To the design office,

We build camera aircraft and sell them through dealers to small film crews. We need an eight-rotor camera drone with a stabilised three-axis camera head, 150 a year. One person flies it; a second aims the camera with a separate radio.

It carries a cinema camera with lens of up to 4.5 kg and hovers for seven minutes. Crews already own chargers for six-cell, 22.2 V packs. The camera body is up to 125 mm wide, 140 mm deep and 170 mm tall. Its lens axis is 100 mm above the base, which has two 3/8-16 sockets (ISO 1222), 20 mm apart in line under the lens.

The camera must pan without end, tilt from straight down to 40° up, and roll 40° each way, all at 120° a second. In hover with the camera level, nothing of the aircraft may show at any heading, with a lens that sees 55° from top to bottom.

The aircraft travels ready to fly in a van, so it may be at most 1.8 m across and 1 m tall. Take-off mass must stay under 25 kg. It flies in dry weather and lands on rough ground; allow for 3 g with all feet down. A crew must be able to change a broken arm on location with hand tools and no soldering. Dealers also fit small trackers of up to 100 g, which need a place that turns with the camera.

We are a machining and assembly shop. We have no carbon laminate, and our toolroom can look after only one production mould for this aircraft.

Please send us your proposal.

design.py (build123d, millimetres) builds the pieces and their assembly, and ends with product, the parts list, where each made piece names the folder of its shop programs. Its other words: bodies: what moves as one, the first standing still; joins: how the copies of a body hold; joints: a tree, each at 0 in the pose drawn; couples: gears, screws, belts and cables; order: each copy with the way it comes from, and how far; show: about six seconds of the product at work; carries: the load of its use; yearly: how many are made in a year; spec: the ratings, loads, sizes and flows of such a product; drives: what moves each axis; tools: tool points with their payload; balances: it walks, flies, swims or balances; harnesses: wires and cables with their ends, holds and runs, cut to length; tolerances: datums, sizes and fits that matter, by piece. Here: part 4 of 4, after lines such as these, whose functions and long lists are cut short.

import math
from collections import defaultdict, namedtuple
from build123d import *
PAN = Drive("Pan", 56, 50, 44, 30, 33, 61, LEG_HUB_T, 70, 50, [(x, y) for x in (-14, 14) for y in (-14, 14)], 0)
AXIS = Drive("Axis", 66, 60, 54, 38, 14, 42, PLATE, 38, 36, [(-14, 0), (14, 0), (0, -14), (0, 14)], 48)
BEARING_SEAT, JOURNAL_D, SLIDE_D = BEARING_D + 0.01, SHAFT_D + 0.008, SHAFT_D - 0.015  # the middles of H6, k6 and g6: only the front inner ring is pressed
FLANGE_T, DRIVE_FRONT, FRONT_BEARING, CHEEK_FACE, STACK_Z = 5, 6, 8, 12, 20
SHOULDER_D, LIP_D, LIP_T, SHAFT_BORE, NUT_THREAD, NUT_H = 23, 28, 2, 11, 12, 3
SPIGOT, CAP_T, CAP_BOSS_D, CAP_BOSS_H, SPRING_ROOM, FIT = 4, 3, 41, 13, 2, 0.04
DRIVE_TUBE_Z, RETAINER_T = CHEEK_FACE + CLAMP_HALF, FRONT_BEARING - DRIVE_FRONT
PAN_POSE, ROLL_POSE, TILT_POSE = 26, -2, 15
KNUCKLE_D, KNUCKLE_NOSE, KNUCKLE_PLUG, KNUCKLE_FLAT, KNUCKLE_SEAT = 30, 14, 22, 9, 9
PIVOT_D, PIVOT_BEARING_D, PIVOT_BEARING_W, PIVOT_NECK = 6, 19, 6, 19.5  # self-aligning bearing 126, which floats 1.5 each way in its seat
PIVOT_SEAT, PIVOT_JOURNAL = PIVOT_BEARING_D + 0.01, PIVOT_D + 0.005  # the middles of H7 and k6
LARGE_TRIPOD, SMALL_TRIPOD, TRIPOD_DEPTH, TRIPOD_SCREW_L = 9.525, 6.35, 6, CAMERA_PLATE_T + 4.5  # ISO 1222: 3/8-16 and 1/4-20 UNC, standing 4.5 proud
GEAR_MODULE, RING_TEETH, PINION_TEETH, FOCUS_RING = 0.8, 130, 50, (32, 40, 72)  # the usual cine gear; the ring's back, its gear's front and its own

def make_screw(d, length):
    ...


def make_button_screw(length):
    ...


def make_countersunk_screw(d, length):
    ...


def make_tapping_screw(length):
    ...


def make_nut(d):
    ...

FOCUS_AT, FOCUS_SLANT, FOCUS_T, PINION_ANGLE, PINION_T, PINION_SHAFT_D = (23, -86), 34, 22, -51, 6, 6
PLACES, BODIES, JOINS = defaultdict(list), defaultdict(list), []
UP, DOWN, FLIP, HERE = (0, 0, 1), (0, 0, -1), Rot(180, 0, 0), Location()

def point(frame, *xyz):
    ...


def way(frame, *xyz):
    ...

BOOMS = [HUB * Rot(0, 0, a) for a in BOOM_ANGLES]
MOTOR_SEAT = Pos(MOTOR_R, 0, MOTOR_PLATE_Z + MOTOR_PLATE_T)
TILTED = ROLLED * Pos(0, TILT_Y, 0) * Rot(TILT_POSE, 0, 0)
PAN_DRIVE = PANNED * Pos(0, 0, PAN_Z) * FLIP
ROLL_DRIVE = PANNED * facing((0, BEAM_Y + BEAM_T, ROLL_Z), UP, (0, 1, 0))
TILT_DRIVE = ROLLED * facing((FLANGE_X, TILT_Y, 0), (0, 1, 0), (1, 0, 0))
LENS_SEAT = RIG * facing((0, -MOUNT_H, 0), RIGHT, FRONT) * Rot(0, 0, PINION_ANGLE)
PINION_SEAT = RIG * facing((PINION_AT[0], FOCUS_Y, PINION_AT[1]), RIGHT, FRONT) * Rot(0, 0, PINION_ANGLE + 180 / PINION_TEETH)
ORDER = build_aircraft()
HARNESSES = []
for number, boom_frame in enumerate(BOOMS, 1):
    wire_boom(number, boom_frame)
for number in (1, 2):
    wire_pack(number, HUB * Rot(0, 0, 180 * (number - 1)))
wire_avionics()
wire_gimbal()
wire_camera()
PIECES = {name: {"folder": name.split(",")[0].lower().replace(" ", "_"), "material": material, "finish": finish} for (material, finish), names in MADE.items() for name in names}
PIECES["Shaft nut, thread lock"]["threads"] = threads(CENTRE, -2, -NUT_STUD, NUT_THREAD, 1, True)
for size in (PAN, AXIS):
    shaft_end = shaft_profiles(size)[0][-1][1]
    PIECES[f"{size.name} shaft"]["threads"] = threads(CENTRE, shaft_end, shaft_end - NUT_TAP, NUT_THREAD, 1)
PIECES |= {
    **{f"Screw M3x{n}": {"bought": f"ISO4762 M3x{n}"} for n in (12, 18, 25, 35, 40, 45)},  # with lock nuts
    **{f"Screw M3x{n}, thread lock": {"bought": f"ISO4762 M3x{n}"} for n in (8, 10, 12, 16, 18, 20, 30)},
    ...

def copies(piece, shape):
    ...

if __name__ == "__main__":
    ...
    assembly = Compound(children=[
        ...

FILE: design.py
        *copies("Screw M3x45", make_screw(3, 45)),  # Screw M3x45
        *copies("Propeller screw, thread lock", make_button_screw(16)),  # Propeller screw, thread lock
        *copies("Motor screw, thread lock", make_button_screw(10)),  # Motor screw, thread lock
        *copies("Mount screw, thread lock", make_screw(3, 35)),  # Mount screw, thread lock
        *copies("Countersunk screw, thread lock", make_countersunk_screw(3, 12)),  # Countersunk screw, thread lock
        *copies("Retainer screw, thread lock", make_countersunk_screw(2.5, 6)),  # Retainer screw, thread lock
        *copies("Lid screw", make_tapping_screw(9.5)),  # Lid screw
        *copies("Sensor screw", make_tapping_screw(16)),  # Sensor screw
        *copies("Camera screw", make_screw(LARGE_TRIPOD, TRIPOD_SCREW_L)),  # Camera screw
        *copies("Sender screw", make_screw(SMALL_TRIPOD, TRIPOD_SCREW_L)),  # Sender screw
        *copies("Lock nut M3", make_nut(3)),  # Lock nut M3
        *copies("Mast nut", make_nut(8)),  # Mast nut
    ])

ROTORS, PAYLOAD_KG = [f"rotor {k + 1}" for k in range(8)], 4.5


def flying(turns, **gimbal):
    return {"move": {**{name: (-1) ** k * 360 * turns for k, name in enumerate(ROTORS)}, **gimbal}, "seconds": 1.6, "steady": True}


product = {
    "name": "Octocopter cinema camera drone",
    "yearly": 150,
    "pieces": PIECES,
    "bodies": {"pan": BODIES["pan"]} | BODIES,
    "joins": JOINS,

    "joints": [
        *[{"name": name, "type": "hinge", "on": "airframe", "moves": name, "at": point(boom * MOTOR_SEAT, 0, 0, 18), "axis": UP} for name, boom in zip(ROTORS, BOOMS)],
        {"name": "pan", "type": "hinge", "on": "pan", "moves": "airframe", "at": point(PAN_DRIVE, 0, 0, 40), "axis": DOWN},
        {"name": "roll", "type": "hinge", "on": "pan", "moves": "roll", "at": point(ROLL_DRIVE, 0, 0, DRIVE_TUBE_Z), "axis": way(ROLL_DRIVE, *UP), "range": [-45 - ROLL_POSE, 45 - ROLL_POSE]},
        {"name": "tilt", "type": "hinge", "on": "roll", "moves": "tilt", "at": point(TILT_DRIVE, 0, 0, DRIVE_TUBE_Z), "axis": way(TILT_DRIVE, *UP), "range": [-45 - TILT_POSE, 90 - TILT_POSE]},
        {"name": "focus", "type": "hinge", "on": "tilt", "moves": "focus", "at": point(PINION_SEAT, 0, 0, FOCUS_T / 2), "axis": way(PINION_SEAT, *UP), "range": [-350, 350]},
        {"name": "focus ring", "type": "hinge", "on": "tilt", "moves": "focus ring", "at": point(LENS_SEAT, 0, 0, FOCUS_RING[1]), "axis": way(LENS_SEAT, *UP)},
    ],
    "couples": [{"follows": "focus ring", "drive": "focus", "ratio": -PINION_TEETH / RING_TEETH, "between": ["Focus ring-1", "Focus pinion-1"]}],
    "drives": [
        *[{"joint": name, "by": [f"Motor stator-{k + 1}", f"Motor can-{k + 1}"], "rated": 0.6, "peak": 0.95, "speed": 45000} for k, name in enumerate(ROTORS)],
        # Direct drives of 0.44 and 0.40 N m per ampere: rated at 13 to 16 W of winding loss, peak at the bridges' 2.5 A.
        {"joint": "pan", "by": ["Pan motor stator-1", "Pan motor rotor-1"], "rated": 0.6, "peak": 1.08, "speed": 150},
        {"joint": "roll", "by": ["Axis motor stator-1", "Axis motor rotor-1"], "rated": 0.5, "peak": 1.0, "speed": 150},
        {"joint": "tilt", "by": ["Axis motor stator-2", "Axis motor rotor-2"], "rated": 0.5, "peak": 1.0, "speed": 150},
        {"joint": "focus", "by": ["Focus motor-1", "Focus pinion-1"], "rated": 0.4, "peak": 0.8, "speed": 720},
    ],
    "tools": [{"on": "Camera plate-1", "at": point(TILTED, 0, 0, 0), "payload_kg": PAYLOAD_KG}],
    "carries": [{"on": ["Camera plate-1"], "newtons": 10 * PAYLOAD_KG}],
    "balances": True,
    "tolerances": {
        **{f"{size.name} housing": {"datums": [[size.d / 2 - 1, 0, size.end]], "features": [{"at": [BEARING_SEAT / 2, 0, FRONT_BEARING + 3], "size": "JS6", "ra": 0.8},
                                                                                            {"at": [(size.stator_d + FIT) / 2, 0, size.end - 2], "size": "JS7"}]} for size in (PAN, AXIS)},
        **{f"{size.name} cap": {"datums": [[size.d / 2 - 1, 0, size.end + size.plate]], "features": [{"at": [BEARING_SEAT / 2, 0, size.rear + 3], "size": "JS6", "ra": 0.8},
                                                                                                     {"at": [size.stator_d / 2, 0, size.end - 2], "size": "js7"}]} for size in (PAN, AXIS)},
        **{f"{size.name} shaft": {"datums": [[SHAFT_BORE, 0, 0]], "features": [{"at": [JOURNAL_D / 2, 0, FRONT_BEARING + 3], "size": "js6", "ra": 0.8},
                                                                               {"at": [SLIDE_D / 2, 0, size.rear + 3], "size": "js6", "ra": 0.8}]} for size in (PAN, AXIS)},
        "Pivot pin": {"datums": [[SHAFT_BORE, 0, 0]], "features": [{"at": [PIVOT_JOURNAL / 2, 0, PIVOT_NECK + 2], "size": "js6", "ra": 0.8}]},
        "Pivot knuckle": {"datums": [[KNUCKLE_FLAT, 0, 11.5]], "features": [{"at": [KNUCKLE_FLAT - 3, 0, PIVOT_SEAT / 2], "size": "JS7", "ra": 0.8}]},
    },
    "harnesses": HARNESSES,
    "order": ORDER,
    "show": [flying(4, pan=-70, tilt=60, focus=250), flying(8, pan=40, tilt=-35, roll=25), flying(12, pan=120, tilt=20, roll=-25, focus=-250), flying(16, pan=0, tilt=0, roll=0, focus=0)],
    "spec": {"grams": 19000, "volts": 22.2, "watts": 3480, "run_hours": 0.13, "size": [None, None, 866]},
}
